**Background**

A consumer electronics brand wants a small camera quadcopter for beginners aged 14 and over. It will sell the craft under its own name and have it made under contract. Buyers fly it in the garden or a large room and watch the picture on a phone. The handset, phone holder and charging lead already exist. The brand also sells spare parts and plans two camera versions on one airframe.

**Goals**

- Hover for 0.13 h (about 8 minutes) on a charge, drawing about 16 W from a 3.7 V rechargeable battery.
- Lift at least 1.2 times its own weight with the battery half spent.
- Hold a steady tilt of 20° against a breeze without overheating.
- Hold height and attitude by itself.
- Look forward with a view at least 100° wide.
- Accept either camera without the airframe being opened.
- Let the owner change the battery without tools, and the propellers and landing gear with one small cross-head screwdriver.
- Let a repairer replace one motor without soldering.

**Constraints**

- Volume: 100,000 a year.
- Size ready to fly, with the propellers turning: at most 320 × 320 mm and 125 mm high.
- Mass with battery and camera: at most 150 g.
- The camera stays at least 50 mm above the ground, for take-off from short grass.
- Radio control reaches 100 m over open ground.
- Power to a blocked rotor is cut within 0.5 s. All motors stop when the radio link is lost.
- After a fall of 1 m onto short grass, only parts that the owner can replace may be broken.
- Use is in dry weather, at 5 to 35 °C.

The designer's answer:

## Hovering on 16 W sets the propeller

I size the drives for 130 g, the craft without its propeller guards, so each rotor lifts 32.5 g, or 0.32 N. The check at the end adds the guards' 10 g. Ideal hover power is T^1.5/√(2ρA), which falls as the disc grows. I assume that a small moulded propeller reaches about 45% of the ideal.

| Drive | Working | Result |
|---|---|---|
| 60 mm propellers on the motor shafts | 2.2 W ideal each; 4 × 2.2/0.45 | over 19 W at the shafts alone: past the limit |
| 138 mm propellers on the motor shafts | needs 5.3 mN m; an 8 mm brushed motor sustains 0.8 | overheats |
| 138 mm propellers, geared | 0.95 W ideal each; 4 × 0.95/0.45 | 8.4 W at the shafts: chosen |

Rotors at the corners of a 152 mm square leave 14 mm between neighbouring discs. The discs span 2 × (76 + 69) = 290 mm each way, and the guards 2 × (76 + 73.9) = 300 mm. Opposite rotors turn alike and neighbours turn opposite ways, so their torques cancel.

## One gear stage, between two limits

The motor is a coreless brushed type, 8.1 × 16.7 mm. With 85% passed by the gears, hover needs a ratio of at least 5.3/(0.8 × 0.85) = 7.8, or 8.4 with the guards' weight. A much higher ratio costs top rotor speed, which the climb needs. Ten teeth driving 85 give 8.5:1 and 0.8 × 8.5 × 0.85 = 5.8 mN m lasting.

At module 0.3 the wheel is 25.9 mm across and the shafts stand 14.25 mm apart. The wheel fits a 29 mm pod with about 0.4 mm to spare all round. A ten-tooth pinion would be undercut, so its profile is shifted outward by 0.4 module and the wheel's inward by as much.

## Carrying lift and knocks

Each rotor shaft runs in two 3 × 6 × 2.5 mm ball bearings, 16 mm apart between centres. The blade tips turn about 20 mm above the centre of the upper one, so a sideways knock there loads that bearing with about (16 + 20)/16 = 2.25 times its force. Both seats and the motor's cage are in one moulded carrier, so one piece sets the gear centres.

Lift goes from the propeller through its screw to the shaft. A head under the wheel passes it through the wheel's hub to the lower bearing, and on through the carrier to the upper shell. End float is 0.3 mm. With the rotor down, the pinion overlaps the wheel by 0.6 mm below and 0.7 mm above. Both are more than the float, so it never narrows the mesh.

## Arms that open for the wiring

A closed one-piece arm needs a long moving core, and its leads must be threaded. I split body and arms along a level seam instead. Both shells then come from plain two-plate moulds, and the leads are laid into the open lower half. A 1 mm lip on the lower shell stands in a rebate of the upper one.

Full throttle puts 0.52 N on an arm 69 mm from the body, or 36 N mm. The upper half's two side walls alone, each 1 × 7 mm, would see 36/(2 × 7²/6) = 2.2 MPa. Falls, not flight, load the arms, and the stress in one is still to be worked out, since the owner can't replace a shell.

The pod's cup is separate and includes the underside of the arm's end. With the leg off, two screws release it, which gives access to the gears.

## Weight, ground clearance and things changed by hand

The 17 g battery lies 20 mm behind the middle. It balances the 5 g camera, 32 mm ahead, together with the battery's plug and the nose. I estimate the centre of mass 1.6 mm behind the rotors' middle, still to be tested.

Four legs hold the belly 70 mm up. Short feet under the pods would weigh less, but would leave the camera in the grass.

The battery cover has two tongues and a latch. It tips 15° and then draws out. A hinged cover would stay attached, but needs a pin and room to swing beside the camera. The camera slides on the belly, where two hooks catch. Screws would need access from inside, or show below.

Bare blades can cut a beginner's fingers or hurt an eye, so a hoop stands 3.5 mm outside each disc, level with the blade tips, round the 240° that face away from the body. Three spokes carry it under the blades to a collar on the pod's cup. Two screws from below hold the collar to lugs on the cup, so the owner can change a guard with the propeller and leg in place. One shape fits all four pods. With its screws and lugs a guard adds about 2.6 g. In a fall the guard must break before the lugs do, which is to be tested.

## Pieces

| Piece | Material | Process | What settles it |
|---|---|---|---|
| Shells, nose cap, pod cups | ABS | injection moulding | stiff 1 mm walls; sides drafted 0.6 to 4° |
| Battery bay and door, switch slider, camera halves | ABS | injection moulding | latch and hooks moulded in |
| Carriers | 30% glass-filled nylon | injection moulding | hold bearings and a warm motor in place |
| Legs, propellers | PP | injection moulding | bend in a fall before they crack |
| Guards | ABS | injection moulding | stiffer than PP, to keep the hoop off the blades |
| Wheels | acetal | injection moulding | low friction against nylon |
| Pinions | nylon | injection moulding | pressed on 1 mm shafts |
| Rotor shafts | cold-heading steel | headed, drilled, tapped, ground, plated | head and square formed without cutting |
| Flight board | FR4 | etched, reflowed | four layers |
| Battery pad, sensor foam | foam | die cut | adhesive on one face |

At 100,000 craft and 400,000 of each pod piece a year, moulds suit every plastic part. Motors, bearings, battery, plugs, switch, lamps, screws, lens and camera board are bought.

## Power and leads

A 700 mAh lithium polymer cell feeds the board through 20 AWG leads and a 15 A plug. Hover takes about 5.4 A, of which 0.6 A goes to the guards' weight, and a full climb 9.3 A. Each motor has one transistor; brushless motors would need a three-phase driver each. The power switch feeds only the board's control electronics, the lamps and the camera, so it never carries motor current. With it off, the motors' gates are pulled low.

Motor leads of 26 AWG and lamp leads of 30 AWG run inside the arms through a clip. Each motor has its own plug. The receiver uses a 31 mm quarter-wave wire aerial. The buyer has yet to say whether the existing handset and charging lead match this receiver and plug.

## Built up in the lower shell, screwed from below

1. Lamps, switch slider, battery bay and flight board go into the lower shell. The board's screws also clamp the bay and the battery lead.
2. Pod cups are set beside it, the finished drives go in, and the leads are clipped and plugged.
3. The nose cap goes in, the upper shell closes, and shell and pod screws enter from below.
4. Propellers, guards, camera, legs, battery and door follow.

A motor change needs the upper shell off. That means 20 screws: 4 shell, 8 pod, 4 leg and 4 propeller. The guards stay on their cups.

## Check against the brief

| Target | Verdict |
|---|---|
| 320 × 320 × 125 mm | met: 300 × 300 × 113 mm with the guards |
| 150 g | to be tested by weighing: 126 g budget, about 140 g with every piece and lead added, 10 g of it for the guards |
| 0.13 h hover | missed with the present propellers: 0.9 × 0.7 Ah/5.4 A = 0.12 h, with 90% of the charge used. At 16 W, or 4.3 A, it would be 0.15 h |
| 16 W hover | missed: 3.7 × 4.8 = 17.8 W at 130 g, and 17.8 × (140/130)^1.5 = 19.9 W with the guards. The 126 g budget would still take 17 W, and the 1 mm walls have little weight to give. Before release, the propellers must reach 45 × 19.9/16 = 56% of the ideal, to be shown on a thrust stand |
| 1.2 times weight, half spent | to be tested: (4,400/3,800 rpm)² = 1.34 at 130 g, so 1.34 × 130/140 = 1.24 with the guards |
| 20° steady tilt | missed with the present propellers: 5.3/cos 20° × 140/130 = 6.1 mN m, and the drives sustain 5.8. Propellers at 56% of the ideal would bring it to 6.1 × 45/56 = 4.9 at the same rotor speed |
| Holds height and attitude | to be tested: inertial sensor and barometer on the board |
| 100° view | to be tested: the lens's 110° may be its diagonal, which makes a 4:3 picture only about 98° wide and calls for a wider lens, and the front propellers and guards show in the picture |
| Camera change, airframe closed | met for this camera: hooks and one plug; the second version must carry the same |
| Battery without tools | met: latch, door and plug are all worked by hand |
| Propellers and landing gear by screwdriver | met: one cross-recessed screw each, both with 3.2 mm heads |
| Motor without soldering | met: each motor's leads end in a plug, with 20 screws to undo |
| Camera 50 mm up | met: 60.5 mm |
| 100 m radio, 1 m fall | to be tested |
| Blocked rotor, lost link | to be tested: firmware cuts power after 0.2 s of overcurrent |
| Dry use, 5 to 35 °C | to be tested at both ends: the motors run hottest at 35 °C, and the cell gives least at 5 °C |
| 100,000 a year | processes suit it; tooling not costed |

The thinnest margin is motor heat. Hover asks 5.3 × 140/130 = 5.7 mN m, or 98% of the lasting torque, too close to pass on an assumed 45%, and full throttle asks 8.6 mN m against 5.8, so it is for seconds only, which the firmware must enforce. The front propeller tips pass 96 mm ahead of the lens and about 46 mm above it, so they cross the upper part of the picture on both sides. The front guards cross it too. The buyer must be asked whether that may count as the 100° view; if not, the camera has to look lower or sit farther forward. The pods are open to dust, so their vents need a mesh, or a run outdoors must show that the gears last. The blades can still be touched from above, from below and from the body's side; closing those sides takes a full cage, on which the buyer has still to decide. How hard a finger can press a hoop before it meets the blades is to be tested. Midway between two spokes I estimate less than 0.5 N, a light touch, so before release the hoops must be made stiffer. Any weight that this adds loads the motors further. With the present propellers the guards' weight overheats the motors in a steady 20° tilt. The blades' section, twist and width have to be worked out anew to reach 56% of the ideal; the model still has the present propellers.

design.py (build123d, millimetres) builds the pieces and their assembly, and ends with product, the parts list, where each made piece names the folder of its shop programs. Its other words: bodies: what moves as one, the first standing still; joins: how the copies of a body hold; joints: a tree, each at 0 in the pose drawn; after: joints that move first; holds_by: the pair that keeps a setting, or hand, or load; couples: gears, screws, belts and cables; cables: drawn only; order: each copy with the way it comes from, and how far; show: about six seconds of the product at work; comes_out: pulls right out; limbs: a latch, tab or flap that bends as part of its piece; yearly: how many are made in a year; spec: the ratings, loads, sizes and flows of such a product; turn: leaves its place by turning; drives: what moves each axis; balances: it walks, flies, swims or balances. Part 1 of 2:

FILE: design.py
"""Camera quadcopter: two moulded shells with four arms, four geared coreless drives, guarded propellers, four legs and a clip-on camera."""
import functools
import math

from build123d import *

# The nose points to -y. Heights of the airframe are measured from the seam between the shells.
# Pieces of a pod have their origin on the rotor's axis, with +x along the arm toward the body.

SEAM_HEIGHT = 75
WALL = 1.0
DRAFT = 1.5
BELLY_DRAFT = 4
BOSS_DRAFT = 1
PLAY = 0.1
REBATE, LIP_HEIGHT, LOWER_WALL = 0.5, 1, 1.1  # the shells' seam is stepped: a lip on the lower stands in a rebate of the upper
GATE_WIDTH = 14  # the step stops at the upper shell's gate, where its wall stays whole
ROTOR_OFFSET = 76
ARM_ANGLE = 37.5
# name, side in x, side in y, angle of the blades
CORNERS = [("front left", -1, -1, -47), ("front right", 1, -1, 46), ("rear right", 1, 1, -49), ("rear left", -1, 1, 49)]

# Body
BODY_HALF_WIDTH = 21.5
BODY_HALF_LENGTH = 55  # the tail repeats the nose's taper
BODY_STRAIGHT = 31
END_HALF_WIDTH = 17.8
TAIL_CORNER = 4
NOSE_CORNER = 1
BELLY = -5
FLOOR = BELLY + WALL
CREASE = 15.2
# y, height of the crown, height of the crease, slope of the bevel
ROOF = [(-57, 8.3, 8.1, 0.5), (-43, 14.6, 13.6, 0.75), (-29, 19.6, 18, 1.15), (-14, 22.7, 20.6, 1.45), (0, 24.2, 21.8, 1.55),
        (14, 24.6, 22, 1.6), (29, 23.6, 21, 1.6), (43, 19.9, 17.2, 1.25), (57, 12, 9.8, 0.75)]
VENT_X = (17.8, 19.9)
VENT_Y = (-15, -4)
VENT_LENGTH = 7
VENT_SLANT = 3

# Nose cap
NOSE_HALF_WIDTH = 16.2
NOSE_BOTTOM, NOSE_TOP = -3.9, 7.9
NOSE_BULGE = 2.2
NOSE_WALL = 2
NOSE_EAR = 0.8
NOSE_BACK = -BODY_HALF_LENGTH + NOSE_WALL + 1.3

# Arms
ARM_HALF_WIDTH = 4
ARM_START, ARM_END = 17, 79
ARM_TOP = ((20, 6.5), (66, 8.8))
ARM_BOTTOM = ((20, -2.7), (58, BELLY))
FLARE_OUTER, FLARE_INNER, FLARE_SLOPE = 62, 68, 0.5
GROOVE_FROM, GROOVE_TO, GROOVE_WIDTH, GROOVE_DEPTH = 24.5, 62.5, 4.4, 1.5
ARM_SCREWS = (25.5, 33)
KEY_HALF_WIDTH, KEY_THICKNESS, KEY_HEIGHT = 1.7, 1, 1.4
CLIP_AT, CLIP_SLOT, CLIP_FLOOR = 55, 1.5, -1.4
MOTOR_LEAD_D, LEAD_D = 0.8, 0.6  # 26 and 30 AWG
LAMP_AT = 44
LAMP_SEAT = -0.7
LAMP_D = 3

# Pods
POD_R = 14.5
POD_BOTTOM, POD_TOP, RIM_TOP = -8.6, 8.6, 10
POD_DRAFT = 0.6
RIM_INNER_R = 12.4
DECK = 7
DECK_RINGS = ((10, 11.2, 9.2), (7.2, 8.2, 8.8))  # inner radius, outer radius, top
TOWER_TOP = 18.5
TOWER_SKIRT, SKIRT_R = 12, 7
TOWER_SHAFT_R, TOWER_MOTOR_R, TOWER_LENGTH, TOWER_WAIST = 5.7, 6.4, 15, 5
TOWER_HOLE = 7
WINDOW_WIDTH, WINDOW_SILL, WINDOW_ANGLE = 2, 7.5, 48
CUP_END = 36.5  # the cup carries the underside of the arm this far, so that it comes off alone
LUG_HALF_WIDTH, LUG_START, LUG_THICKNESS = 2.55, 30.3, 1.1
CUP_VENTS, CUP_SPOKE = (5, 11), 3

# Drive: one spur stage of 8.5 to 1
MODULE = 0.3
PINION_TEETH, WHEEL_TEETH = 10, 85
SHIFT = 0.4
BACKLASH = 0.08
TOOTH_CHAMFER = 0.4
GEAR_CENTRES = MODULE * (PINION_TEETH + WHEEL_TEETH) / 2
WHEEL_Z, WHEEL_WIDTH = -5.9, 2.5
MOTOR_D, MOTOR_LENGTH, MOTOR_CAP = 8.1, 16.7, 1.6
MOTOR_SHAFT_D, MOTOR_SHAFT_OUT = 1, 4.9
MOTOR_Z = -1.6
PINION_Z, PINION_WIDTH = MOTOR_Z - MOTOR_SHAFT_OUT, 3.8  # flush with the shaft's end
SLEEVE_R, SLEEVE_SILL = 5.1, 1.5
WHEEL_HUB_R, WHEEL_RIM_R = 3.3, 11.2
BEARING_BORE, BEARING_D, BEARING_WIDTH = 3, 6, 2.5  # MR63ZZ
BEARING_Z = (-1.6, 14.4)
CARRIER_TOP, CARRIER_TUBE_D = TOWER_TOP - WALL - PLAY, 8.1
END_FLOAT = 0.3
PRESS, BEARING_PRESS, RIB_CRUSH = 0.06, 0.03, 0.09
MOTOR_CRUSH, CRUSH_TIP, CRUSH_FLANK = 0.2, 0.1, 30  # pointed ribs, which give way to any can of 8.1 +-0.1
SHAFT_D, SHAFT_TOP = BEARING_BORE - 0.01, 25  # 3 g6 when plated: it slides in the bearings
SHAFT_HEAD_D, SHAFT_HEAD = 4.6, 0.9
KNURL_D, KNURL_LENGTH = 3.1, BEARING_Z[0] - END_FLOAT - WHEEL_Z
SQUARE, SQUARE_LENGTH, SHAFT_CHAMFER = 2.3, 7, 0.15
PROP_THREAD, PROP_SCREW_LENGTH, PROP_THREAD_DEPTH, PROP_DRILL_DEPTH = 1.6, 5, 4.6, 6  # M1.6

# Propeller
PROP_R = 69
HUB_D = 6.1
HUB_BOTTOM, HUB_TOP = BEARING_Z[1] + BEARING_WIDTH, 37
HUB_NOSE_D, HUB_NOSE = 4.9, 0.8
HUB_WEB = 1.2
HUB_RECESS = 3.7
# radius, leading edge y and z, trailing edge y and z, camber, thickness
BLADE = [(0, 2.8, 36, -2.8, 36, 0, 1.5), (3.5, 5, 36.8, -3.6, 34.8, 0.3, 1.5), (7, 5.9, 37.2, -6.2, 32.6, 0.9, 1.4),
         (17.5, 5.6, 37, -14.4, 26.6, 2.4, 1.2), (21, 5.4, 37, -15.2, 26.3, 2.6, 1.1), (70, 3, 37, -8, 33.8, 1.2, 0.9)]
BLADE_TIP = [(PROP_R - 10, -10.2), (PROP_R - 5, -8.6), (PROP_R - 2.2, -6.2), (PROP_R - 0.4, -2.2), (PROP_R, 1), (PROP_R - 1.5, 4)]
BLADE_STEP = 3.5
BLADE_EDGE = 0.75

# Propeller guard: its angles are measured from the arm
GUARD_R, GUARD_HOOP_WIDTH, GUARD_HOOP_HEIGHT, GUARD_TOP = PROP_R + 4.9, 1.4, 2.2, 37.6
GUARD_GAP = 60  # the hoop stops this far to each side of the arm
GUARD_SPOKES, GUARD_SCREWS = (66, 180, 294), (123, 237)
GUARD_FOOT, GUARD_SEAT, GUARD_COLLAR, GUARD_WALL = 1, 2.6, 6.5, 1.2
GUARD_SCREW_R, GUARD_LUG = 16.3, 1.7

# Legs: x runs from the heel toward the body, z up from the sole
HEEL = (57, 58.3)
LEG_ANGLE = 35
LEG_HEIGHT = SEAM_HEIGHT + BELLY
LEG_END = 47.5
LEG_HALF_WIDTH, LEG_WIDENING, LEG_DRAFT = 2.1, 0.056, 0.012
LEG_BACK = [(-4.4, 0), (-0.9, 11), (3.5, 21.5), (8, 31.5), (13, 41.5), (19, 52), (27, 62.5)]
LEG_SHOULDER = [(28.6, 65.5), (33, LEG_HEIGHT)]
LEG_ARCH = [(0, 0), (1.9, 7.7), (5.8, 17.7), (13.3, 31.2), (21.2, 42.9), (29, 52.2), (37, 58.3), (LEG_END, 61)]
FOOT = [(0, -13.4, 4.7), (1.8, -12.6, 4.4), (3.6, -8.2, 3.3), (6, -4, 2.4), (9.5, -0.5, 1.7)]  # height, toe, half width
LEG_WALL, LEG_TOP = 1.3, 2
LEG_RUN_OUT = (4.6, 4.4, 4.6, 3, 1.8, 1.4, 1.45)  # the back's thickness in walls, at each height: the channel runs out, and the shin is solid
LEG_SCREW, LEG_PEG = 44, 37.5
PEG_SIZE = (2.6, 3.6, 3)

# Tapping screws 1.4 x 6, each with two diameters of full thread in its boss
SCREW_D, SCREW_LENGTH, SCREW_HEAD_D, SCREW_HEAD = 1.4, 6, 2.7, 1.16
PILOT, CLEARANCE, WELL, BOSS_D, WELL_BOSS_D = 1.1, 1.7, 3.1, 3.1, 5.3
SHELL_SCREWS = [(-12, -47.5), (12, -47.5), (-10, 49), (10, 49)]
SHELL_SCREW_SEAT = 3
ARM_SCREW_SEAT = -LUG_THICKNESS - WALL
# Tapping screws 1.7 x 12 hold the legs, and draw the shells together at the arms' roots
ROOT_SCREW_D, ROOT_SCREW_LENGTH, ROOT_HEAD_D, ROOT_HEAD = 1.7, 12, 3.2, 1.41
ROOT_PILOT, ROOT_CLEARANCE, ROOT_BOSS_D = 1.35, 2, 3.5

# Battery bay and door
BATTERY_SIZE = (25, 45, 8)  # a cell 802542 with its protection board
BATTERY_Y = 20
BAY_HALF_WIDTH, BAY_FRONT, BAY_REAR, BAY_TOP = 13.2, -12, 43, 5.5
DOOR_HALF_WIDTH, DOOR_FRONT, DOOR_END, DOOR_WALL = 13, BAY_FRONT - WALL, 44, 1.4
DOOR_TOP = BELLY + DOOR_WALL
DOOR_SILL, DOOR_TILT, DOOR_PULL = DOOR_FRONT - 0.15, 15, 60  # it tips about the sill, then its tongues draw out
TONGUES_X, TONGUE_WIDTH, TONGUE_REACH, TONGUE_THICKNESS = (-7, 7), 6, 1.8, 1.4
LATCH_HALF_WIDTH, LATCH_Y, LATCH_Z, LATCH_LEAF, LATCH_GAP = 4, 46.7, 6, 1.4, 1.4
LATCH_EDGE, LATCH_CATCH, LATCH_BEND, LATCH_TAB = 49.9, 0.8, 6.5, BELLY - 1.5
CATCH_Z = FLOOR + 0.45  # at its tip, which dips as the leaf bends: it clears the ledge when the door is flush, and its sloping underside draws the door in
PAD_SIZE = (18, 5, 1.5)
BATTERY_PLUG_AT, BATTERY_PLUG_SIZE, BATTERY_PITCH = (0, -25.5), (10.2, 5.2), 5  # XT30U
BATTERY_SOCKET_LENGTH, BATTERY_PLUG_IN, BATTERY_PLUG_OUT, SOLDER_CUP = 10, 6, 4.2, 2.8
BATTERY_LEAD_D, LEAD_SQUEEZE = 1.5, 0.15  # 20 AWG

# Flight board
BOARD_HALF_WIDTH, BOARD_FRONT, BOARD_REAR, BOARD_CORNER, BOARD_THICKNESS = 19.5, -27, 29, 2, 0.8
BOARD_Z = BAY_TOP + WALL + 0.3
BOARD_TOP = BOARD_Z + BOARD_THICKNESS
LEAD_FLOOR = BOARD_Z - BATTERY_LEAD_D + LEAD_SQUEEZE
BOARD_SCREWS = [(x, y) for y in (-16, 18) for x in (-16.6, 16.6)]
MOTOR_SOCKET_X, MOTOR_SOCKET_SIZE, MOTOR_PITCH = 7, (8, 7.6, 2), 2  # Molex Pico-Lock 2.0
LAMP_SOCKET_X, LAMP_SOCKET_SIZE, LAMP_PITCH = 15.4, (4, 4.25, 2.9), 1  # JST SH
SOCKET_INSET, PLUG_OUT = 0.8, 1.5
PLUG_GRIP = 0.04
BATTERY_LEAD_AT, BATTERY_LEAD_PITCH, BATTERY_PIN_HOLE = (-9.3, -7.5), 2.6, 1.3
SWITCH_AT, SWITCH_SIZE, SWITCH_PITCH, SWITCH_TRAVEL, SWITCH_LEVER = (17.3, -2), (3.7, 8.5, 3.5), 2.5, 2, 5
SWITCH_LEVER_SIZE, SLIDER_NUB, SLIDER_OVERRUN, SLIDER_PLATE = (1.5, 2), (2.4, 3), 0.3, 1.2
CAMERA_SOCKET_AT, CAMERA_SOCKET_SIZE = (-17.3, -2), (4, 7.6, BOARD_Z - BELLY)
CAMERA_PITCH, CAMERA_PLUG_OUT = 2, 2.5
PIN_HOLE = 0.9
BAROMETER_AT, FOAM_SIZE = (9.5, 1), (7, 7, 6)
FOAM_TOP = BOARD_TOP + FOAM_SIZE[2] - 0.5
AERIAL_AT, AERIAL_D, AERIAL_RISE, AERIAL_RUN, AERIAL_ANGLE = (-16.6, 8), 0.8, 5, 26, 12

# Camera
CAMERA_HALF_WIDTH, CAMERA_FRONT = 11.2, -49
CAMERA_REAR = -15
CAMERA_TOP, CAMERA_BOTTOM = BELLY - 0.3, -14.5
CAMERA_SEAM = (CAMERA_TOP + CAMERA_BOTTOM) / 2
CAMERA_CORNER, CAMERA_ROUND = 7, 2.8
CAMERA_WALL = 1.1
LENS_D, LENS_BLOCK, LENS_BACK = 4.4, 6.5, CAMERA_FRONT + 6.4
CAMERA_SCREWS = [(-7.6, -39.5), (7.6, -39.5)]
CAMERA_SCREW_SEAT = CAMERA_SEAM - 2.1
CAMERA_BOARD_SIZE, CAMERA_BOARD_Y, CAMERA_BOARD_Z = (17.6, 19, 0.8), -26.9, CAMERA_SEAM - 0.9
CAMERA_LEAD_Y = -23
CAMERA_PILOT = 1.5
CAMERA_PADS = [(-4, -45), (4, -45), (-7.4, -18), (7.4, -18)]
HOOKS_X, HOOK_Y, HOOK_WIDTH, HOOK_POST, HOOK_REACH = (-7.4, 7.4), -32, 3.2, 1.6, 10
HOOK_PRELOAD, HOOK_BARB, BARB_BACK, BARB_LEAD = 0.2, 0.6, 55, 30
HOOK_TIP = HOOK_Y + HOOK_POST + HOOK_REACH
BARB_Y = HOOK_TIP - 2  # where its back meets the edge of its window

BOTTOM = (Align.CENTER, Align.CENTER, Align.MIN)
TOP = (Align.CENTER, Align.CENTER, Align.MAX)


def slope(angle):
    return math.tan(math.radians(angle))


def along(line, x):
    """The height at x of the straight line through two points."""
    (x0, z0), (x1, z1) = line
    return z0 + (z1 - z0) * (x - x0) / (x1 - x0)


def heading(sx, sy, angle):
    """The direction from a corner toward the body."""
    return math.degrees(math.atan2(-sy * slope(angle), -sx))


PODS = [Location((sx * ROTOR_OFFSET, sy * ROTOR_OFFSET, 0), heading(sx, sy, ARM_ANGLE)) for _, sx, sy, _ in CORNERS]
LEGS = [Location((sx * HEEL[0], sy * HEEL[1], 0), heading(sx, sy, LEG_ANGLE)) for _, sx, sy, _ in CORNERS]
HANDS = [sx * sy for _, sx, sy, _ in CORNERS]  # 1: the rotor turns anticlockwise, seen from above


def tapered(outline, z0, z1, draft=BOSS_DRAFT):
    """A prism with that outline at z0, which narrows toward z1."""
    face = outline.faces()[0].moved(Location((0, 0, z0)))
    with BuildPart() as prism:
        extrude(face if face.normal_at().Z * (z1 - z0) > 0 else -face, amount=abs(z1 - z0), taper=draft)
    return prism.part


def post(d, z0, z1, draft=BOSS_DRAFT, x=0, y=0):
    """A round boss or core pin of diameter d at z0, which narrows toward z1."""
    r0, r1 = d / 2, d / 2 - abs(z1 - z0) * slope(draft)
    with BuildPart() as boss:
        with Locations((x, y, min(z0, z1))):
            if draft:
                Cone(*((r0, r1) if z1 > z0 else (r1, r0)), abs(z1 - z0), align=BOTTOM)
            else:
                Cylinder(r0, abs(z1 - z0), align=BOTTOM)
    return boss.part


def oblong(x0, x1, y0, y1, corner=0):
    with BuildSketch() as outline:
        with Locations(((x0 + x1) / 2, (y0 + y1) / 2)):
            RectangleRounded(abs(x1 - x0), abs(y1 - y0), corner) if corner else Rectangle(abs(x1 - x0), abs(y1 - y0))
    return outline.sketch


def pad(x0, x1, y0, y1, z0, z1, draft=0, corner=0):
    """A rib, pad or pocket with that rectangle at z0."""
    return tapered(oblong(x0, x1, y0, y1, corner), z0, z1, draft)


# ---------------------------------------------------------------- shells
# Each skin is given at an inset: 0 is the outside, WALL the room within.

def body_plan(inset):
    half, end = BODY_HALF_WIDTH - inset, BODY_HALF_LENGTH
    drop = BODY_HALF_WIDTH - END_HALF_WIDTH
    radius = ((end - BODY_STRAIGHT) ** 2 + drop ** 2) / (2 * drop) - inset
    face = end - min(inset, WALL) * NOSE_WALL
    front, rear = (half - radius + math.sqrt(radius ** 2 - (y - BODY_STRAIGHT) ** 2) for y in (face, end - inset))
    with BuildSketch() as plan:
        with BuildLine():
            side = Line((half, -BODY_STRAIGHT), (half, BODY_STRAIGHT))
            nose = TangentArc(side @ 0, (front, -face), tangent=(0, -1))
            tail = TangentArc(side @ 1, (rear, end - inset), tangent=(0, 1))
            mirror(about=Plane.YZ)
            Line(nose @ 1, (-front, -face))
            Line(tail @ 1, (-rear, end - inset))
        make_face()
        fillet(plan.vertices().group_by(Axis.Y)[-1], TAIL_CORNER - inset)
        if not inset:
            fillet(plan.vertices().group_by(Axis.Y)[0], NOSE_CORNER)
    return plan.sketch


def roof(inset):
    """All that lies under the arched roof and its two bevels."""
    wide = BODY_HALF_WIDTH + 2
    with BuildPart() as under:
        for k, (y, crown, crease, bevel) in enumerate(ROOF):
            before, after = ROOF[max(k - 1, 0)], ROOF[min(k + 1, len(ROOF) - 1)]
            rise = (after[1] - before[1]) / (after[0] - before[0])
            sink, bevel_sink = inset * math.hypot(1, rise, 0.2), inset * math.hypot(1, rise, bevel)
            x = CREASE - (bevel_sink - sink) / bevel
            eave = crease - bevel_sink - bevel * (wide - CREASE)
            with BuildSketch(Plane.XZ.offset(-y)):
                with BuildLine():
                    Polyline((-x, crease - sink), (-wide, eave), (-wide, BELLY), (wide, BELLY), (wide, eave), (x, crease - sink))
                    ThreePointArc((x, crease - sink), (0, crown - sink), (-x, crease - sink))
                make_face()
        loft()
    return under.part


def arm_plan(inset, hand):
    half, flare = ARM_HALF_WIDTH - inset, 8 * FLARE_SLOPE
    edges = [[(ARM_START, side * half), (start + inset / 4, side * half), (start + inset / 4 + 8, side * (half + flare)), (ARM_END - inset, side * (half + flare))]
             for side, start in ((-1, FLARE_OUTER if hand > 0 else FLARE_INNER), (1, FLARE_INNER if hand > 0 else FLARE_OUTER))]
    with BuildSketch() as plan:
        Polygon(*edges[0], *reversed(edges[1]), align=None)
    return plan.sketch


def tower(inset):
    """The raised block: a round end over the shaft and one over the motor, with a waist between them."""
    base, top = -inset / 2, TOWER_TOP - inset
    with BuildPart() as block:
        add([post(2 * (r - inset), base, top, DRAFT, x) for r, x in ((TOWER_SHAFT_R, 0), (TOWER_MOTOR_R, TOWER_LENGTH))])
        add(pad(0, TOWER_LENGTH, inset - TOWER_WAIST, TOWER_WAIST - inset, base, top, DRAFT))
        if not inset:
            fillet(block.edges().group_by(Axis.Z)[-1], 1.4)
    return block.part


def lobe_plan(inset):
    """The cup's lobe, which carries the motor's round end on down."""
    r0, r1 = TOWER_SHAFT_R - inset, TOWER_MOTOR_R - inset
    s = (r0 - r1) / TOWER_LENGTH
    c = math.sqrt(1 - s * s)
    with BuildSketch() as plan:
        with BuildLine():
            outer = ThreePointArc((r0 * s, r0 * c), (-r0, 0), (r0 * s, -r0 * c))
            inner = ThreePointArc((TOWER_LENGTH + r1 * s, -r1 * c), (TOWER_LENGTH + r1, 0), (TOWER_LENGTH + r1 * s, r1 * c))
            Line(outer @ 1, inner @ 0)
            Line(inner @ 1, outer @ 0)
        make_face()
    return plan.sketch


def upper_arm(inset, hand):
    """Half an arm with its groove, and the raised block over the motor."""
    base, top = -inset / 2, ARM_TOP[0]
    lid = Plane((top[0], 0, top[1] - inset), x_dir=(1, 0, along(ARM_TOP, 1) - along(ARM_TOP, 0)), z_dir=(along(ARM_TOP, 0) - along(ARM_TOP, 1), 0, 1))
    groove = pad(GROOVE_FROM - top[0] - inset, GROOVE_TO - top[0] + inset, -GROOVE_WIDTH / 2 - 1.3 * inset, GROOVE_WIDTH / 2 + 1.3 * inset, 0.2, -GROOVE_DEPTH, 8, 1.2)
    with BuildPart() as arm:
        add(tapered(arm_plan(inset, hand), base, RIM_TOP, DRAFT))
        split(bisect_by=lid, keep=Keep.BOTTOM)
        if not inset:
            fillet(arm.faces().sort_by(Axis.Z)[-1].edges(), 0.6)
        add(groove.moved(lid.location), mode=Mode.SUBTRACT)
        add(tower(inset))
    return arm.part


def upper_skin(inset):
    arms = {hand: upper_arm(inset, hand) for hand in (1, -1)}
    with BuildPart() as skin:
        add(tapered(body_plan(inset), -inset / 2, 27, DRAFT))
        add(roof(inset), mode=Mode.INTERSECT)
        add([arms[hand].moved(pod) for pod, hand in zip(PODS, HANDS)])
    return skin.part


def lower_prism(plan, inset, bottom, *hand):
    """The lower half's outside, or its room, which reaches up past the lip."""
    return tapered(plan(inset * LOWER_WALL, *hand), inset * (LIP_HEIGHT + 2 * PLAY), bottom, BELLY_DRAFT)


def lower_arm(inset, hand):
    (x0, z0), (x1, z1) = ARM_BOTTOM
    with BuildPart() as arm:
        add(lower_prism(arm_plan, inset, BELLY - 1, hand))
        with BuildSketch(Plane.XZ):
            Polygon((0, along(ARM_BOTTOM, 0) + inset), (x1, z1 + inset), (ARM_END + 1, z1 + inset), (ARM_END + 1, 2), (0, 2), align=None)
        extrude(amount=12, both=True, mode=Mode.INTERSECT)
        if not inset:
            flanks = [e for e in arm.edges() if e.center().Z < z0 and e.length > 20 and abs((e % 0).X) > 0.9]
            chamfer(flanks, 0.5)
    return arm.part


def lower_skin(inset):
    arms = {hand: lower_arm(inset, hand) for hand in (1, -1)}
    with BuildPart() as skin:
        add(lower_prism(body_plan, inset, BELLY + inset))
        if not inset:
            chamfer(skin.edges().group_by(Axis.Z)[0], 0.5)
        add([arms[hand].moved(pod) for pod, hand in zip(PODS, HANDS)])
    return skin.part


def seam_step(inset, height):
    """Body and arms over the seam, that far inside the skin: the lip, or its rebate."""
    with BuildPart() as step:
        add(tapered(body_plan(inset), 0, height, 0))
        add([tapered(arm_plan(inset, hand), 0, height, 0).moved(pod) for pod, hand in zip(PODS, HANDS)])
        add(at_pods(pad(0, CUP_END + inset, -POD_R, POD_R, 0, height)), mode=Mode.SUBTRACT)
        add(pad(BODY_HALF_WIDTH - 2 * WALL, BODY_HALF_WIDTH, -GATE_WIDTH / 2 - inset, GATE_WIDTH / 2 + inset, 0, height), mode=Mode.SUBTRACT)
    return step.part


def boss_keys(x):
    """Two ribs that key a boss of the upper arm against sliding, and keep the leads out from under it."""
    near = BOSS_D / 2
    return [pad(x + side * near, x + side * (near + KEY_THICKNESS), -KEY_HALF_WIDTH, KEY_HALF_WIDTH, 0, KEY_HEIGHT, BOSS_DRAFT) for side in (-1, 1)]


def nose_outline(grow, y):
    """The cap's outline, widest at the seam."""
    half, lean = NOSE_HALF_WIDTH + grow, slope(DRAFT)
    side = [(half + NOSE_BOTTOM * lean, NOSE_BOTTOM - grow), (half, 0), (half - NOSE_TOP * lean, NOSE_TOP + grow)]
    with BuildSketch() as outline:
        Polygon(*side, *[(-x, z) for x, z in reversed(side)], align=None)
        fillet([v for v in outline.vertices() if abs(v.Y) > 1], 1.5 + grow)
    return Plane.XZ.offset(-y) * outline.sketch


def nose_opening():
    with BuildPart() as opening:
        extrude(nose_outline(PLAY, NOSE_BACK), amount=5)
    return opening.part


def vents():
    (x0, x1), cuts = VENT_X, []
    for side in (-1, 1):
        for y in VENT_Y:
            with BuildSketch() as slot:
                Polygon((side * x0, y), (side * x1, y + VENT_SLANT), (side * x1, y + VENT_SLANT + VENT_LENGTH), (side * x0, y + VENT_LENGTH), align=None)
            cuts.append(tapered(slot.sketch, 19, 11, 2))
    return cuts


def pod_clearance():
    """What the pod takes from the raised block's skirt."""
    with BuildPart() as room:
        add(post(2 * (POD_R + PLAY + RIM_TOP * slope(3)), -0.5, RIM_TOP, 3))
        add(post(2 * SKIRT_R, RIM_TOP, TOWER_SKIRT, 10))
    return room.part


def motor_windows():
    slot = pad(3.7, 8, -WINDOW_WIDTH / 2 - 0.4, WINDOW_WIDTH / 2 + 0.4, TOWER_TOP + 1, WINDOW_SILL, 3)
    return [slot.moved(Location((TOWER_LENGTH, 0, 0), side * WINDOW_ANGLE)) for side in (-1, 1)]


def at_pods(*features):
    return [feature.moved(pod) for pod in PODS for feature in features]


def at_legs(*features):
    return [feature.moved(leg) for leg in LEGS for feature in features]


@functools.cache
def make_upper_shell():
    boss_foot = SHELL_SCREW_SEAT + WALL
    with BuildPart() as bosses:
        for x, y in SHELL_SCREWS:
            add(post(BOSS_D + 0.4, 18, boss_foot, 0.8, x, y))
        for x, y in SHELL_SCREWS[:2]:
            add(pad(x - 0.5, x + 0.5, NOSE_BACK + PLAY, y - 1, 14, NOSE_TOP - 1.8, 0.5))  # backs the nose cap
        x, y = BAROMETER_AT
        add([pad(x - u, x + u, y - v, y + v, 24, FOAM_TOP, 0.5) for u, v in ((2.6, 0.5), (0.5, 2.6))])  # carries the sensor's foam
        add(at_legs(post(ROOT_BOSS_D, 0, 16, -BOSS_DRAFT, LEG_SCREW)))
        add(upper_skin(WALL / 2), mode=Mode.INTERSECT)
    with BuildPart() as braces:  # one steadies the carrier's tube, the other keeps the motor down
        under_roof, motor_top = TOWER_TOP - WALL + 0.2, MOTOR_Z + MOTOR_LENGTH + 2 * PLAY
        for x, z in ((CARRIER_TUBE_D / 2 + 0.6, TOWER_SKIRT + 1), (GEAR_CENTRES - 2, motor_top)):
            add(pad(x - 0.5, x + 0.5, -TOWER_MOTOR_R, TOWER_MOTOR_R, under_roof, z, 0.6))
        add(tower(WALL / 2 + 0.1), mode=Mode.INTERSECT)
    with BuildPart() as shell:
        add(upper_skin(0))
        add(upper_skin(WALL), mode=Mode.SUBTRACT)
        add(seam_step(REBATE, LIP_HEIGHT + PLAY), mode=Mode.SUBTRACT)
        add(bosses.part)
        add(at_pods(*[post(BOSS_D, along(ARM_TOP, x) - GROOVE_DEPTH - WALL / 2, 0, BOSS_DRAFT, x) for x in ARM_SCREWS]))
        add([nose_opening(), *vents()], mode=Mode.SUBTRACT)
        add(at_pods(pod_clearance(), post(TOWER_HOLE, TOWER_TOP + 1, TOWER_TOP - 2, 0), *motor_windows()), mode=Mode.SUBTRACT)
        add(at_pods(braces.part))
        add(at_legs(post(ROOT_PILOT, 0, ARM_TOP[1][1] - 2 * WALL, 0.6, LEG_SCREW)), mode=Mode.SUBTRACT)
        add(at_pods(*[post(PILOT, 0, ARM_SCREW_SEAT + SCREW_LENGTH + 0.5, 0, x) for x in ARM_SCREWS]), mode=Mode.SUBTRACT)
        add([post(PILOT, boss_foot, SHELL_SCREW_SEAT + SCREW_LENGTH + 1, 0, x, y) for x, y in SHELL_SCREWS], mode=Mode.SUBTRACT)
    return shell.part


def belly_openings():
    """Door, switch slider, camera socket and camera hooks."""
    (sx, sy), (cx, cy), (cw, cl, _) = SWITCH_AT, CAMERA_SOCKET_AT, CAMERA_SOCKET_SIZE
    across, run = SLIDER_NUB[0] / 2 + 2 * PLAY, (SLIDER_NUB[1] + SWITCH_TRAVEL) / 2 + SLIDER_OVERRUN
    outlines = [(-BAY_HALF_WIDTH, BAY_HALF_WIDTH, DOOR_SILL, DOOR_END + 0.3),
                (-LATCH_HALF_WIDTH - 0.3, LATCH_HALF_WIDTH + 0.3, DOOR_END, LATCH_EDGE),
                (sx - across, sx + across, sy - run, sy + run),
                (cx - cw / 2 - 0.3, cx + cw / 2 + 0.3, cy - cl / 2 - 0.3, cy + cl / 2 + 0.3)]
    half = HOOK_WIDTH / 2 + PLAY
    for x in HOOKS_X:
        outlines += [(x - half, x + half, HOOK_Y - HOOK_REACH - 0.6, HOOK_Y + HOOK_POST + PLAY), (x - half, x + half, BARB_Y - PLAY / 2, HOOK_TIP + 2 * PLAY)]
    return [pad(*outline, BELLY - 1, FLOOR + 0.01) for outline in outlines]


def screw_wells():
    """The recesses for the heads of the shell screws, which open downward."""
    return [post(WELL + 0.2, BELLY - 1, SHELL_SCREW_SEAT, BOSS_DRAFT, x, y) for x, y in SHELL_SCREWS]


def gate_relief():
    """The lower rim dips under the scar of the upper shell's gate, so that the seam shuts."""
    return pad(BODY_HALF_WIDTH - 2 * WALL, BODY_HALF_WIDTH + WALL, -GATE_WIDTH / 2 - 0.4, GATE_WIDTH / 2 + 0.4, PLAY, -0.4, 5)


def arm_end():
    """The part of the lower arm that belongs to the pod's cup."""
    return pad(0, CUP_END + 2 * PLAY, -POD_R, POD_R, BELLY - 1, LIP_HEIGHT + 1, BOSS_DRAFT)


@functools.cache
def make_lower_shell():
    inner, boss_top = ARM_HALF_WIDTH - WALL / 2, SHELL_SCREW_SEAT + WALL
    peg_x, peg_y, socket_top = PEG_SIZE[0] / 2 + PLAY, PEG_SIZE[1] / 2 + PLAY, BELLY + PEG_SIZE[2]
    with BuildPart() as arm_fittings:  # an end wall, the lamp's seat, a lug under the inner pod screw, and a clip that pinches the leads
        add(pad(CUP_END, CUP_END + 1.4, -inner, inner, BELLY, 0, BOSS_DRAFT))
        add(arm_end(), mode=Mode.SUBTRACT)
        add(pad(LAMP_AT - 2.6, LAMP_AT + 2.6, -inner, inner, BELLY, LAMP_SEAT))
        add(lower_arm(WALL / 2, 1), mode=Mode.INTERSECT)
        add([pad(LUG_START, CUP_END + WALL, -LUG_HALF_WIDTH, LUG_HALF_WIDTH, -LUG_THICKNESS, 0), *boss_keys(ARM_SCREWS[1])])
        add(pad(CLIP_AT - 0.5, CLIP_AT + 0.5, 0.3 - inner, inner - 0.3, FLOOR - 0.2, LIP_HEIGHT - PLAY, 0.6))
        add(pad(CLIP_AT - 1, CLIP_AT + 1, -CLIP_SLOT / 2, CLIP_SLOT / 2, CLIP_FLOOR, LIP_HEIGHT), mode=Mode.SUBTRACT)
    with BuildPart() as leg_seats:  # a socket for the leg's peg, and a post that meets the upper shell's boss
        add(at_legs(pad(LEG_PEG - peg_x - WALL, LEG_PEG + peg_x + WALL, -peg_y - 1.6, peg_y + 1.6, FLOOR - 0.2, socket_top, BOSS_DRAFT), post(ROOT_CLEARANCE + 2 * WALL, 0, FLOOR - 0.2, -BOSS_DRAFT, LEG_SCREW)))
        add(lower_skin(WALL / 2), mode=Mode.INTERSECT)
    with BuildPart() as shell:
        add([lower_skin(0), seam_step(REBATE + PLAY, LIP_HEIGHT)])
        add([lower_skin(WALL), *at_pods(arm_end())], mode=Mode.SUBTRACT)
        add([*at_pods(arm_fittings.part), leg_seats.part])
        for x, y in SHELL_SCREWS:
            add(post(WELL_BOSS_D + 0.6, FLOOR - 0.2, boss_top + 0.8, BOSS_DRAFT, x, y))
        for x, y in SHELL_SCREWS[:2]:
            add(pad(x - 0.5, x + 0.5, NOSE_BACK + PLAY, y - 2, FLOOR - 0.2, FLOOR + 2.5))  # backs the nose cap
        for x, y in BOARD_SCREWS:
            add(post(BOSS_D + 0.3, FLOOR - 0.2, BAY_TOP, BOSS_DRAFT, x, y))
        add([nose_opening(), gate_relief(), *belly_openings(), *screw_wells()], mode=Mode.SUBTRACT)
        add(at_pods(post(LAMP_D + 1.5 * PLAY, BELLY, 0, 0, LAMP_AT), post(CLEARANCE, BELLY, 0, 0, ARM_SCREWS[1])), mode=Mode.SUBTRACT)
        add(at_legs(post(ROOT_CLEARANCE, 0, BELLY, 0.6, LEG_SCREW), pad(LEG_PEG - peg_x, LEG_PEG + peg_x, -peg_y, peg_y, socket_top, BELLY - 1, 0.6)), mode=Mode.SUBTRACT)
        add([post(CLEARANCE, 0, boss_top, 0, x, y) for x, y in SHELL_SCREWS], mode=Mode.SUBTRACT)
        add([post(BOSS_D + 0.4, boss_top + 1, boss_top, 8, x, y) for x, y in SHELL_SCREWS], mode=Mode.SUBTRACT)  # takes the upper boss
        add([post(PILOT, BAY_TOP, BOARD_TOP - SCREW_LENGTH - 0.6, 0, x, y) for x, y in BOARD_SCREWS], mode=Mode.SUBTRACT)
    return shell.part


def nose_skin(inset):
    edge, middle = -BODY_HALF_LENGTH - 0.5 + inset, (NOSE_TOP + NOSE_BOTTOM) / 2
    with BuildPart() as skin:
        extrude(nose_outline(-inset, NOSE_BACK + inset), amount=8, taper=0.6)
        with BuildSketch(Plane.YZ):
            with BuildLine():
                face = ThreePointArc((edge, NOSE_BOTTOM - 0.5), (edge - NOSE_BULGE + 0.5, middle), (edge, NOSE_TOP + 0.5))
                Polyline(face @ 1, (NOSE_BACK + 2, NOSE_TOP + 0.5), (NOSE_BACK + 2, NOSE_BOTTOM - 0.5), face @ 0)
            make_face()
        extrude(amount=BODY_HALF_WIDTH, both=True, mode=Mode.INTERSECT)
        if not inset:
            fillet(skin.faces().sort_by(Axis.Y)[0].edges(), 0.8)
    return skin.part


@functools.cache
def make_nose_cap():
    with BuildPart() as cap:
        add(nose_skin(0))
        add(pad(-NOSE_HALF_WIDTH - NOSE_EAR, NOSE_HALF_WIDTH + NOSE_EAR, NOSE_BACK - WALL, NOSE_BACK, -2.2, 5.5))  # ears behind the shells' front wall
        add(nose_skin(WALL), mode=Mode.SUBTRACT)
    return cap.part


# ---------------------------------------------------------------- battery bay

def bay_block(grow, z0, z1):
    return pad(-BAY_HALF_WIDTH - grow, BAY_HALF_WIDTH + grow, BAY_FRONT - grow, BAY_REAR + grow, z0, z1, 0.7, 0.6 + grow)


def lead_channel(grow, z0, z1):
    """The board's own battery lead lies in it, and the board's screws clamp it there."""
    (x, y), half = BATTERY_LEAD_AT, (BATTERY_LEAD_PITCH + BATTERY_LEAD_D) / 2 + 2 * PLAY + grow
    return pad(x - half, x + half, BAY_FRONT - 2 * WALL, y + 1.5 + grow, z0, z1, 3)


def doorway():
    """The battery plug is stowed through it, and the door's tongues tip in it."""
    half = TONGUES_X[1] + TONGUE_WIDTH / 2 + 0.4
    return pad(-half, half, DOOR_FRONT - 1, BAY_FRONT + 1, FLOOR - 1, BAY_TOP, BOSS_DRAFT)


@functools.cache
def make_battery_bay():
    stop = BATTERY_Y - BATTERY_SIZE[1] / 2 - 0.5
    with BuildPart() as saddle:
        add(lead_channel(WALL, BAY_TOP + WALL / 2, LEAD_FLOOR - WALL))
        add(bay_block(WALL + 0.22, BAY_TOP + WALL, FLOOR), mode=Mode.INTERSECT)
    with BuildPart() as bay:
        add(bay_block(WALL + 0.22, BAY_TOP + WALL, FLOOR))
        for x, y in BOARD_SCREWS:
            with BuildSketch(Plane.XY.offset(BAY_TOP)):
                add(oblong(math.copysign(BAY_HALF_WIDTH - 1, x), x + math.copysign(2.4, x), y - 2.4, y + 2.4 if y > 0 else BAY_FRONT + 4, 1.2))
            extrude(amount=WALL)
            add(post(4, BAY_TOP + WALL, BOARD_Z, 0, x, y))
        add([bay_block(0.12, FLOOR, BAY_TOP), doorway()], mode=Mode.SUBTRACT)
        add(saddle.part)
        for side in (-1, 1):
            add(pad(side * 8, side * (BAY_HALF_WIDTH + 0.5), stop - WALL, stop, BAY_TOP, BAY_TOP - 5, 0.5))  # keeps the cell in its place
        add([lead_channel(0, BOARD_Z, LEAD_FLOOR), *[post(CLEARANCE, BAY_TOP, BOARD_Z, 0, x, y) for x, y in BOARD_SCREWS]], mode=Mode.SUBTRACT)
        with BuildSketch(Plane.XY.offset(BAY_TOP)):
            with Locations((0, BATTERY_Y)), GridLocations(12, 23, 2, 2):
                RectangleRounded(9, 16, 2)  # cooling windows
        extrude(amount=WALL, mode=Mode.SUBTRACT)
    return bay.part


def latch_loop(half, foot):
    """A round-topped tongue across the door's end, half wide in y at its top."""
    lean = (LATCH_Z - foot) * slope(BOSS_DRAFT)
    with BuildSketch(Plane.YZ) as loop:
        with BuildLine():
            top = ThreePointArc((LATCH_Y - half, LATCH_Z), (LATCH_Y, LATCH_Z + half), (LATCH_Y + half, LATCH_Z))
            Polyline(top @ 1, (LATCH_Y + half + lean, foot), (LATCH_Y - half - lean, foot), top @ 0)
        make_face()
    return loop.sketch


@functools.cache
def make_battery_door():
    outer, tab = LATCH_Y + LATCH_GAP / 2 + LATCH_LEAF, LATCH_TAB
    with BuildPart() as door:
        extrude(latch_loop(LATCH_GAP / 2 + LATCH_LEAF, tab), amount=LATCH_HALF_WIDTH, both=True)
        with BuildSketch(Plane.YZ):
            tip = LATCH_EDGE + LATCH_CATCH
            Polygon((outer - 0.3, FLOOR), (LATCH_EDGE + PLAY, FLOOR), (tip, CATCH_Z), (tip, CATCH_Z + 0.4), (outer - 0.3, CATCH_Z + 3.5), align=None)
        extrude(amount=LATCH_HALF_WIDTH, both=True)
        add(pad(-LATCH_HALF_WIDTH, LATCH_HALF_WIDTH, DOOR_END - 2, LATCH_EDGE + 2, tab, LATCH_Z + 3, 3), mode=Mode.INTERSECT)
        add(pad(-DOOR_HALF_WIDTH, DOOR_HALF_WIDTH, DOOR_END - 1, LATCH_Y, tab, BELLY), mode=Mode.SUBTRACT)
        with BuildSketch(Plane.YZ):  # the lips at both ends shut against the bay
            Polygon((DOOR_FRONT + 0.3, BELLY), (DOOR_END, BELLY), (DOOR_END, FLOOR), (BAY_REAR - 0.3, FLOOR), (BAY_REAR - 0.3, DOOR_TOP),
                    (BAY_FRONT + 0.3, DOOR_TOP), (BAY_FRONT + 0.3, FLOOR), (DOOR_FRONT, FLOOR), align=None)
        extrude(amount=DOOR_HALF_WIDTH, both=True)
        add(pad(-LATCH_HALF_WIDTH + 0.2, LATCH_HALF_WIDTH - 0.2, DOOR_END - 1, LATCH_Y - LATCH_GAP, BELLY, FLOOR))
        extrude(latch_loop(LATCH_GAP / 2, tab), amount=LATCH_HALF_WIDTH + 1, both=True, mode=Mode.SUBTRACT)
        add([pad(x - TONGUE_WIDTH / 2, x + TONGUE_WIDTH / 2, DOOR_FRONT - TONGUE_REACH, BAY_FRONT + 2, FLOOR, FLOOR + TONGUE_THICKNESS, 3) for x in TONGUES_X])
    return door.part


@functools.cache
def make_switch_slider():
    """It lies on the belly's floor, with its nub through the slot and the switch's lever in its pocket."""
    (nub_x, nub_y), (lever_x, lever_y) = SLIDER_NUB, SWITCH_LEVER_SIZE
    lever_tip = BOARD_Z - SWITCH_SIZE[2] - SWITCH_LEVER
    with BuildPart() as slider:
        add(pad(-2.3, 2.3, -5, 5, FLOOR, FLOOR + SLIDER_PLATE, corner=1))
        add(pad(-nub_x / 2, nub_x / 2, -nub_y / 2, nub_y / 2, FLOOR, BELLY - 1.2, BOSS_DRAFT, 0.4))
        add(pad(-2.1, 2.1, -2.4, 2.4, FLOOR + SLIDER_PLATE, lever_tip + 3.4, BOSS_DRAFT))
        add(pad(-lever_x / 2 - 0.25, lever_x / 2 + 0.25, -lever_y / 2 - 0.15, lever_y / 2 + 0.15, lever_tip + 3.4, lever_tip - 0.3, 0.6), mode=Mode.SUBTRACT)
        chamfer(slider.faces().sort_by(Axis.Z)[-1].inner_wires()[0].edges(), 0.3)
    return slider.part


# ---------------------------------------------------------------- pod and drive

def cup_skin(inset):
    with BuildPart() as skin:
        add(post(2 * (POD_R - inset), POD_TOP + inset, POD_BOTTOM + inset, POD_DRAFT))
        add(tapered(lobe_plan(inset), inset / 2, POD_BOTTOM + inset, 3))
        if not inset:
            chamfer(skin.edges().group_by(Axis.Z)[0], 0.4)
    return skin.part


def sleeve_gap():
    """Where the motor's sleeve passes the cup's wall."""
    return pad(10, TOWER_LENGTH + 2, -SLEEVE_R - 0.55, SLEEVE_R + 0.55, POD_TOP + 1, 0, 2)


def at_guard_screws(*features):
    """Features drawn on +x, turned to the guard's screws."""
    return [feature.moved(Location((0, 0, 0), angle)) for angle in GUARD_SCREWS for feature in features]


def cup_wells():
    return [post(WELL, BELLY, ARM_SCREW_SEAT, 0, x) for x in ARM_SCREWS]


@functools.cache
def make_pod_cup():
    inner = ARM_HALF_WIDTH - WALL / 2
    with BuildPart() as seats:
        add([pad(x - 2.5, x + 2.5, -inner, inner, BELLY, -LUG_THICKNESS) for x in ARM_SCREWS])
        add(lower_arm(WALL / 2, 1), mode=Mode.INTERSECT)
    with BuildPart() as cup:
        add([lower_arm(0, 1), cup_skin(0)])
        split(bisect_by=Plane.YZ.offset(CUP_END), keep=Keep.BOTTOM)
        add([lower_arm(WALL, 1), cup_skin(WALL), sleeve_gap()], mode=Mode.SUBTRACT)
        add([seats.part, *at_guard_screws(pad(POD_R - 0.7, GUARD_SCREW_R + GUARD_LUG, -GUARD_LUG, GUARD_LUG, POD_TOP, GUARD_SEAT, BOSS_DRAFT))])  # lugs for the guard
        add([*cup_wells(), *[post(CLEARANCE, BELLY, 0, 0, x) for x in ARM_SCREWS]], mode=Mode.SUBTRACT)
        add(at_guard_screws(post(PILOT, GUARD_SEAT, GUARD_FOOT + SCREW_LENGTH + 0.5, 0, GUARD_SCREW_R)), mode=Mode.SUBTRACT)
        with BuildSketch(Plane.XY.offset(POD_BOTTOM)) as vents:  # the rotor's wash passes the motor and leaves here
            Circle(CUP_VENTS[1])
            Circle(CUP_VENTS[0], mode=Mode.SUBTRACT)
            for angle in (0, 90):
                Rectangle(2 * POD_R, CUP_SPOKE, rotation=angle, mode=Mode.SUBTRACT)
            fillet(vents.vertices(), 1)
            Circle(3)
            with Locations((GEAR_CENTRES + 1, 0)):
                Circle(2.5)
        extrude(amount=WALL, mode=Mode.SUBTRACT)
    return cup.part


def motor_seat():
    """The room for the motor in its cage. Four straight crush ribs grip it in the closed ring, and only guide it above; three gaps let the air and the leads by."""
    tip, root = CRUSH_TIP / 2, CRUSH_TIP / 2 + WALL / 2 * slope(CRUSH_FLANK)
    with BuildPart() as seat:
        add(post(MOTOR_D + 0.4, RIM_TOP + 1, MOTOR_Z, 0.55, GEAR_CENTRES))
        with BuildSketch(Plane.XY.offset(MOTOR_Z)):
            with Locations((GEAR_CENTRES, 0)), PolarLocations((MOTOR_D - MOTOR_CRUSH) / 2, 4, 45):
                Polygon((0, -tip), (WALL / 2, -root), (WALL / 2, root), (0, tip), align=None)
        extrude(amount=DECK - MOTOR_Z, mode=Mode.SUBTRACT)
        add(post(MOTOR_D, SLEEVE_SILL, RIM_TOP, -0.55, GEAR_CENTRES))
        with Locations((GEAR_CENTRES, 0)), PolarLocations(0, 3, -78, 234):
            add(pad(2, 6, -1.9, 1.9, RIM_TOP + 1, SLEEVE_SILL, 3))
    return seat.part


@functools.cache
def make_carrier():
    """Its rim lies between the cup and the raised block, and the outer pod screw clamps its tab."""
    low, high = BEARING_Z
    seat, foot, screw = (BEARING_D - BEARING_PRESS) / 2, MOTOR_Z - 0.9, ARM_SCREWS[0]
    with BuildPart() as carrier:
        add(post(2 * SLEEVE_R, DECK, RIM_TOP, 0.55, GEAR_CENTRES))
        add(post(2 * (POD_R - PLAY / 2), DECK, RIM_TOP, 0), mode=Mode.INTERSECT)
        with BuildSketch(Plane.XZ) as rim:
            Polygon((RIM_INNER_R, DECK), (POD_R - WALL - PLAY - 0.3, DECK), (POD_R - WALL - PLAY, DECK + 0.5), (POD_R - WALL - PLAY, POD_TOP), (POD_R, POD_TOP), (POD_R, RIM_TOP), (RIM_INNER_R, RIM_TOP), align=None)
            fillet(rim.vertices().group_by(Axis.Y)[-1], 0.7)
            for inner, outer, top in DECK_RINGS:
                add(oblong(inner, outer, DECK, top))
        revolve(axis=Axis.Z)
        with PolarLocations(0, 6):
            add(pad(3, RIM_INNER_R + 0.6, -0.6, 0.6, DECK, DECK + 1.4, 2))
        add([post(CARRIER_TUBE_D, DECK, CARRIER_TOP, 0.6), post(CARRIER_TUBE_D, DECK, low, 0.6), post(2 * SLEEVE_R, DECK, foot, 0.55, GEAR_CENTRES)])
        add([pad(2, GEAR_CENTRES - 2, side * 1.9, side * 3, DECK, z, 0.6) for side in (-1, 1) for z in (low, RIM_TOP)])
        add([pad(GEAR_CENTRES, screw + 2.7, -LUG_HALF_WIDTH, LUG_HALF_WIDTH, -LUG_THICKNESS, 0), *boss_keys(screw), pad(GEAR_CENTRES, screw - 2, -0.5, 0.5, 0, KEY_HEIGHT - PLAY, BOSS_DRAFT)])
        add(motor_seat(), mode=Mode.SUBTRACT)
        add([post(5.2, foot, MOTOR_Z, 0, GEAR_CENTRES), post(CLEARANCE, -LUG_THICKNESS, 0, 0, screw)], mode=Mode.SUBTRACT)
        with BuildSketch(Plane.XZ):  # two bearing seats, each with a shoulder and a lead-in
            Polygon((0, low), (seat + 0.2, low), (seat, low + 0.3), (seat, low + BEARING_WIDTH), (2.72, low + BEARING_WIDTH), (2.65, DECK), (2.72, high),
                    (seat, high), (seat, high + BEARING_WIDTH), (seat + 0.2, CARRIER_TOP), (0, CARRIER_TOP), align=None)
        revolve(axis=Axis.Z, mode=Mode.SUBTRACT)
    return carrier.part


def gear_outline(teeth, shift, tip):
    """Involute teeth at 20 degrees, the first on +x."""
    pitch, alpha = MODULE * teeth / 2, math.radians(20)
    base, root = pitch * math.cos(alpha), pitch + MODULE * (shift - 1.25)
    involute = lambda a: math.tan(a) - a
    half = lambda r: (MODULE * (math.pi / 2 + 2 * shift * math.tan(alpha)) - BACKLASH / 2) / (2 * pitch) + involute(alpha) - involute(math.acos(min(base / r, 1)))
    radii = (root, (root + tip) / 2 + 0.03, tip)
    with BuildSketch() as outline:
        with BuildLine():
            for k in range(teeth):
                spot = lambda r, side, k=k: (r * math.cos(2 * math.pi * k / teeth + side * half(r)), r * math.sin(2 * math.pi * k / teeth + side * half(r)))
                ThreePointArc(*[spot(r, -1) for r in radii])
                Line(spot(tip, -1), spot(tip, 1))
                ThreePointArc(*[spot(r, 1) for r in reversed(radii)])
                Line(spot(root, 1), spot(root, -1, k + 1))
        make_face()
    return outline.sketch


def tooth_lead_in(tip, z, way):
    """The chamfer on the ends of the teeth that slide into mesh."""
    with BuildPart() as waste:
        with BuildSketch(Plane.XZ):
            Polygon((tip - TOOTH_CHAMFER, z), (tip + PLAY, z), (tip + PLAY, z + way * (TOOTH_CHAMFER + PLAY)), align=None)
        revolve(axis=Axis.Z)
    return waste.part


@functools.cache
def make_main_gear():
    hub_top, bore, tip = KNURL_LENGTH, (KNURL_D - PRESS) / 2, MODULE * (WHEEL_TEETH / 2 + 1 - SHIFT)
    with BuildPart() as gear:
        extrude(gear_outline(WHEEL_TEETH, -SHIFT, tip), amount=WHEEL_WIDTH)
        add(tooth_lead_in(tip, WHEEL_WIDTH, -1), mode=Mode.SUBTRACT)
        with BuildSketch(Plane.XY, Plane.XY.offset(WHEEL_WIDTH)) as recess:
            Circle(WHEEL_RIM_R)
        extrude(amount=(WHEEL_WIDTH - WALL) / 2, both=True, mode=Mode.SUBTRACT)
        with PolarLocations(7.3, 6):
            Cylinder(2.8, 2 * WHEEL_WIDTH, mode=Mode.SUBTRACT)
        with BuildSketch(Plane.XZ):  # the hub's nose bears on the inner ring only
            Polygon((0, 0), (WHEEL_HUB_R, 0), (WHEEL_HUB_R, WHEEL_WIDTH / 2), (2.8, WHEEL_WIDTH - 0.5), (2.2, hub_top), (0, hub_top), align=None)
        revolve(axis=Axis.Z)
        with BuildSketch(Plane.XZ):
            Polygon((0, 0), (bore + 0.3, 0), (bore, 0.4), (bore, hub_top), (0, hub_top), align=None)
        revolve(axis=Axis.Z, mode=Mode.SUBTRACT)
    return gear.part


def pinion_bore():
    """Three lands grip the motor's shaft and spread into the flutes between them, so that the hub isn't stretched all round."""
    with BuildSketch() as bore:
        Circle((MOTOR_SHAFT_D - RIB_CRUSH) / 2)
        with PolarLocations(0.3, 3):
            Circle(0.3)
    return bore.sketch


@functools.cache
def make_pinion():
    tip = MODULE * (PINION_TEETH / 2 + 0.85 + SHIFT)
    with BuildPart() as pinion:
        extrude(gear_outline(PINION_TEETH, SHIFT, tip), amount=PINION_WIDTH)
        add(tooth_lead_in(tip, 0, 1), mode=Mode.SUBTRACT)
        extrude(pinion_bore(), amount=PINION_WIDTH, mode=Mode.SUBTRACT)
        add(post(MOTOR_SHAFT_D + 0.5, PINION_WIDTH, PINION_WIDTH - 0.35, 45), mode=Mode.SUBTRACT)
    return pinion.part

@functools.cache
def make_rotor_shaft():
    """Its origin is under the wheel, which is pressed on a knurl."""
    length = SHAFT_TOP - WHEEL_Z
    with BuildPart() as shaft:
        Cylinder(SHAFT_HEAD_D / 2, SHAFT_HEAD, align=TOP)
        Cylinder(SHAFT_D / 2, length, align=BOTTOM)
        Cylinder(KNURL_D / 2, KNURL_LENGTH, align=BOTTOM)
        chamfer(shaft.edges().group_by(Axis.Z)[-1], SHAFT_CHAMFER)
        fillet(shaft.edges().group_by(Axis.Z)[0], 0.3)
        fillet(shaft.edges().filter_by(GeomType.CIRCLE).filter_by_position(Axis.Z, -0.01, 0.01).sort_by(SortBy.RADIUS)[0], 0.2)
        with BuildSketch(Plane.XY.offset(length)):  # a square, with the journal's round corners, drives the propeller
            Circle(SHAFT_D)
            Rectangle(SQUARE, SQUARE, mode=Mode.SUBTRACT)
        extrude(amount=-SQUARE_LENGTH, mode=Mode.SUBTRACT)
        with Locations((0, 0, length)):
            Hole(PROP_THREAD / 2, PROP_THREAD_DEPTH)
            Hole(1.25 / 2, PROP_DRILL_DEPTH)
    return shaft.part


def blade_stations():
    """From tip to tip: x, the edge toward -y, the edge toward +y, camber, thickness."""
    count = round(BLADE[-1][0] / BLADE_STEP)
    for k in range(-count, count + 1):
        r = abs(k) * BLADE_STEP
        a, b = next((a, b) for a, b in zip(BLADE, BLADE[1:]) if r <= b[0])
        lead_y, lead_z, trail_y, trail_z, camber, thick = (along(((a[0], p), (b[0], q)), r) for p, q in zip(a[1:], b[1:]))
        edges = ((trail_y, trail_z), (lead_y, lead_z)) if k >= 0 else ((-lead_y, lead_z), (-trail_y, trail_z))
        yield k * BLADE_STEP, *edges, camber, thick


def camber_line(first, last, camber, edge=0, middle=0):
    """Three points of a blade's section, raised by edge at its ends and by middle between them."""
    return (first[0], first[1] + edge), ((first[0] + last[0]) / 2, (first[1] + last[1]) / 2 + camber + middle), (last[0], last[1] + edge)


@functools.cache
def make_propeller_ccw():
    with BuildPart() as propeller:
        for x, first, last, camber, thick in blade_stations():
            rise = (last[1] - first[1]) / (last[0] - first[0])
            edge = BLADE_EDGE * math.hypot(1, rise) / 2
            with BuildSketch(Plane.YZ.offset(x)):
                with BuildLine():
                    back = Spline(*camber_line(first, last, camber, edge, thick / 2))
                    face = Spline(*reversed(camber_line(first, last, camber, -edge, -thick / 2)))
                    Line(back @ 1, face @ 0)
                    Line(face @ 1, back @ 0)
                make_face()
        loft()
        with BuildSketch(Plane.XY.offset(HUB_BOTTOM)):  # raked tips
            with BuildLine():
                tip = Spline(*BLADE_TIP)
                Polyline(tip @ 1, (PROP_R + 3, BLADE_TIP[-1][1]), (PROP_R + 3, BLADE_TIP[0][1] - 5), tip @ 0)
            tip_waste = make_face()
            add(tip_waste.rotate(Axis.Z, 180))
        extrude(amount=HUB_TOP, mode=Mode.SUBTRACT)
        add([post(HUB_D, HUB_TOP - 2.5, HUB_BOTTOM + HUB_NOSE, 0.6), post(HUB_D, HUB_TOP - 2.5, HUB_TOP, 5)])
        add(post(HUB_NOSE_D, HUB_BOTTOM, HUB_BOTTOM + HUB_NOSE, -5))  # bears on the inner ring only
        add(pad(-1, 1, -HUB_D, HUB_D, HUB_BOTTOM, HUB_BOTTOM + HUB_NOSE, 5), mode=Mode.SUBTRACT)  # keeps the gate's scar off the bearing
        add(post(HUB_RECESS + 0.2, HUB_TOP + 2, SHAFT_TOP + HUB_WEB, 0.6), mode=Mode.SUBTRACT)
        add(post(PROP_THREAD + 0.2, SHAFT_TOP, SHAFT_TOP + HUB_WEB, 0), mode=Mode.SUBTRACT)
        add(post(BEARING_BORE + 0.15, HUB_BOTTOM, SHAFT_TOP - SQUARE_LENGTH + 0.3, 1.5), mode=Mode.SUBTRACT)
        with BuildSketch(Plane.XY.offset(SHAFT_TOP)):  # the square that takes the torque
            Circle(BEARING_BORE / 2 + 0.02)
            Rectangle(SQUARE + 0.05, SQUARE + 0.05, mode=Mode.INTERSECT)
        extrude(amount=-SQUARE_LENGTH, mode=Mode.SUBTRACT)
    return propeller.part


@functools.cache
def make_propeller_cw():
    with BuildPart() as propeller:
        add(make_propeller_ccw())
        mirror(about=Plane.XZ, mode=Mode.REPLACE)
    return propeller.part
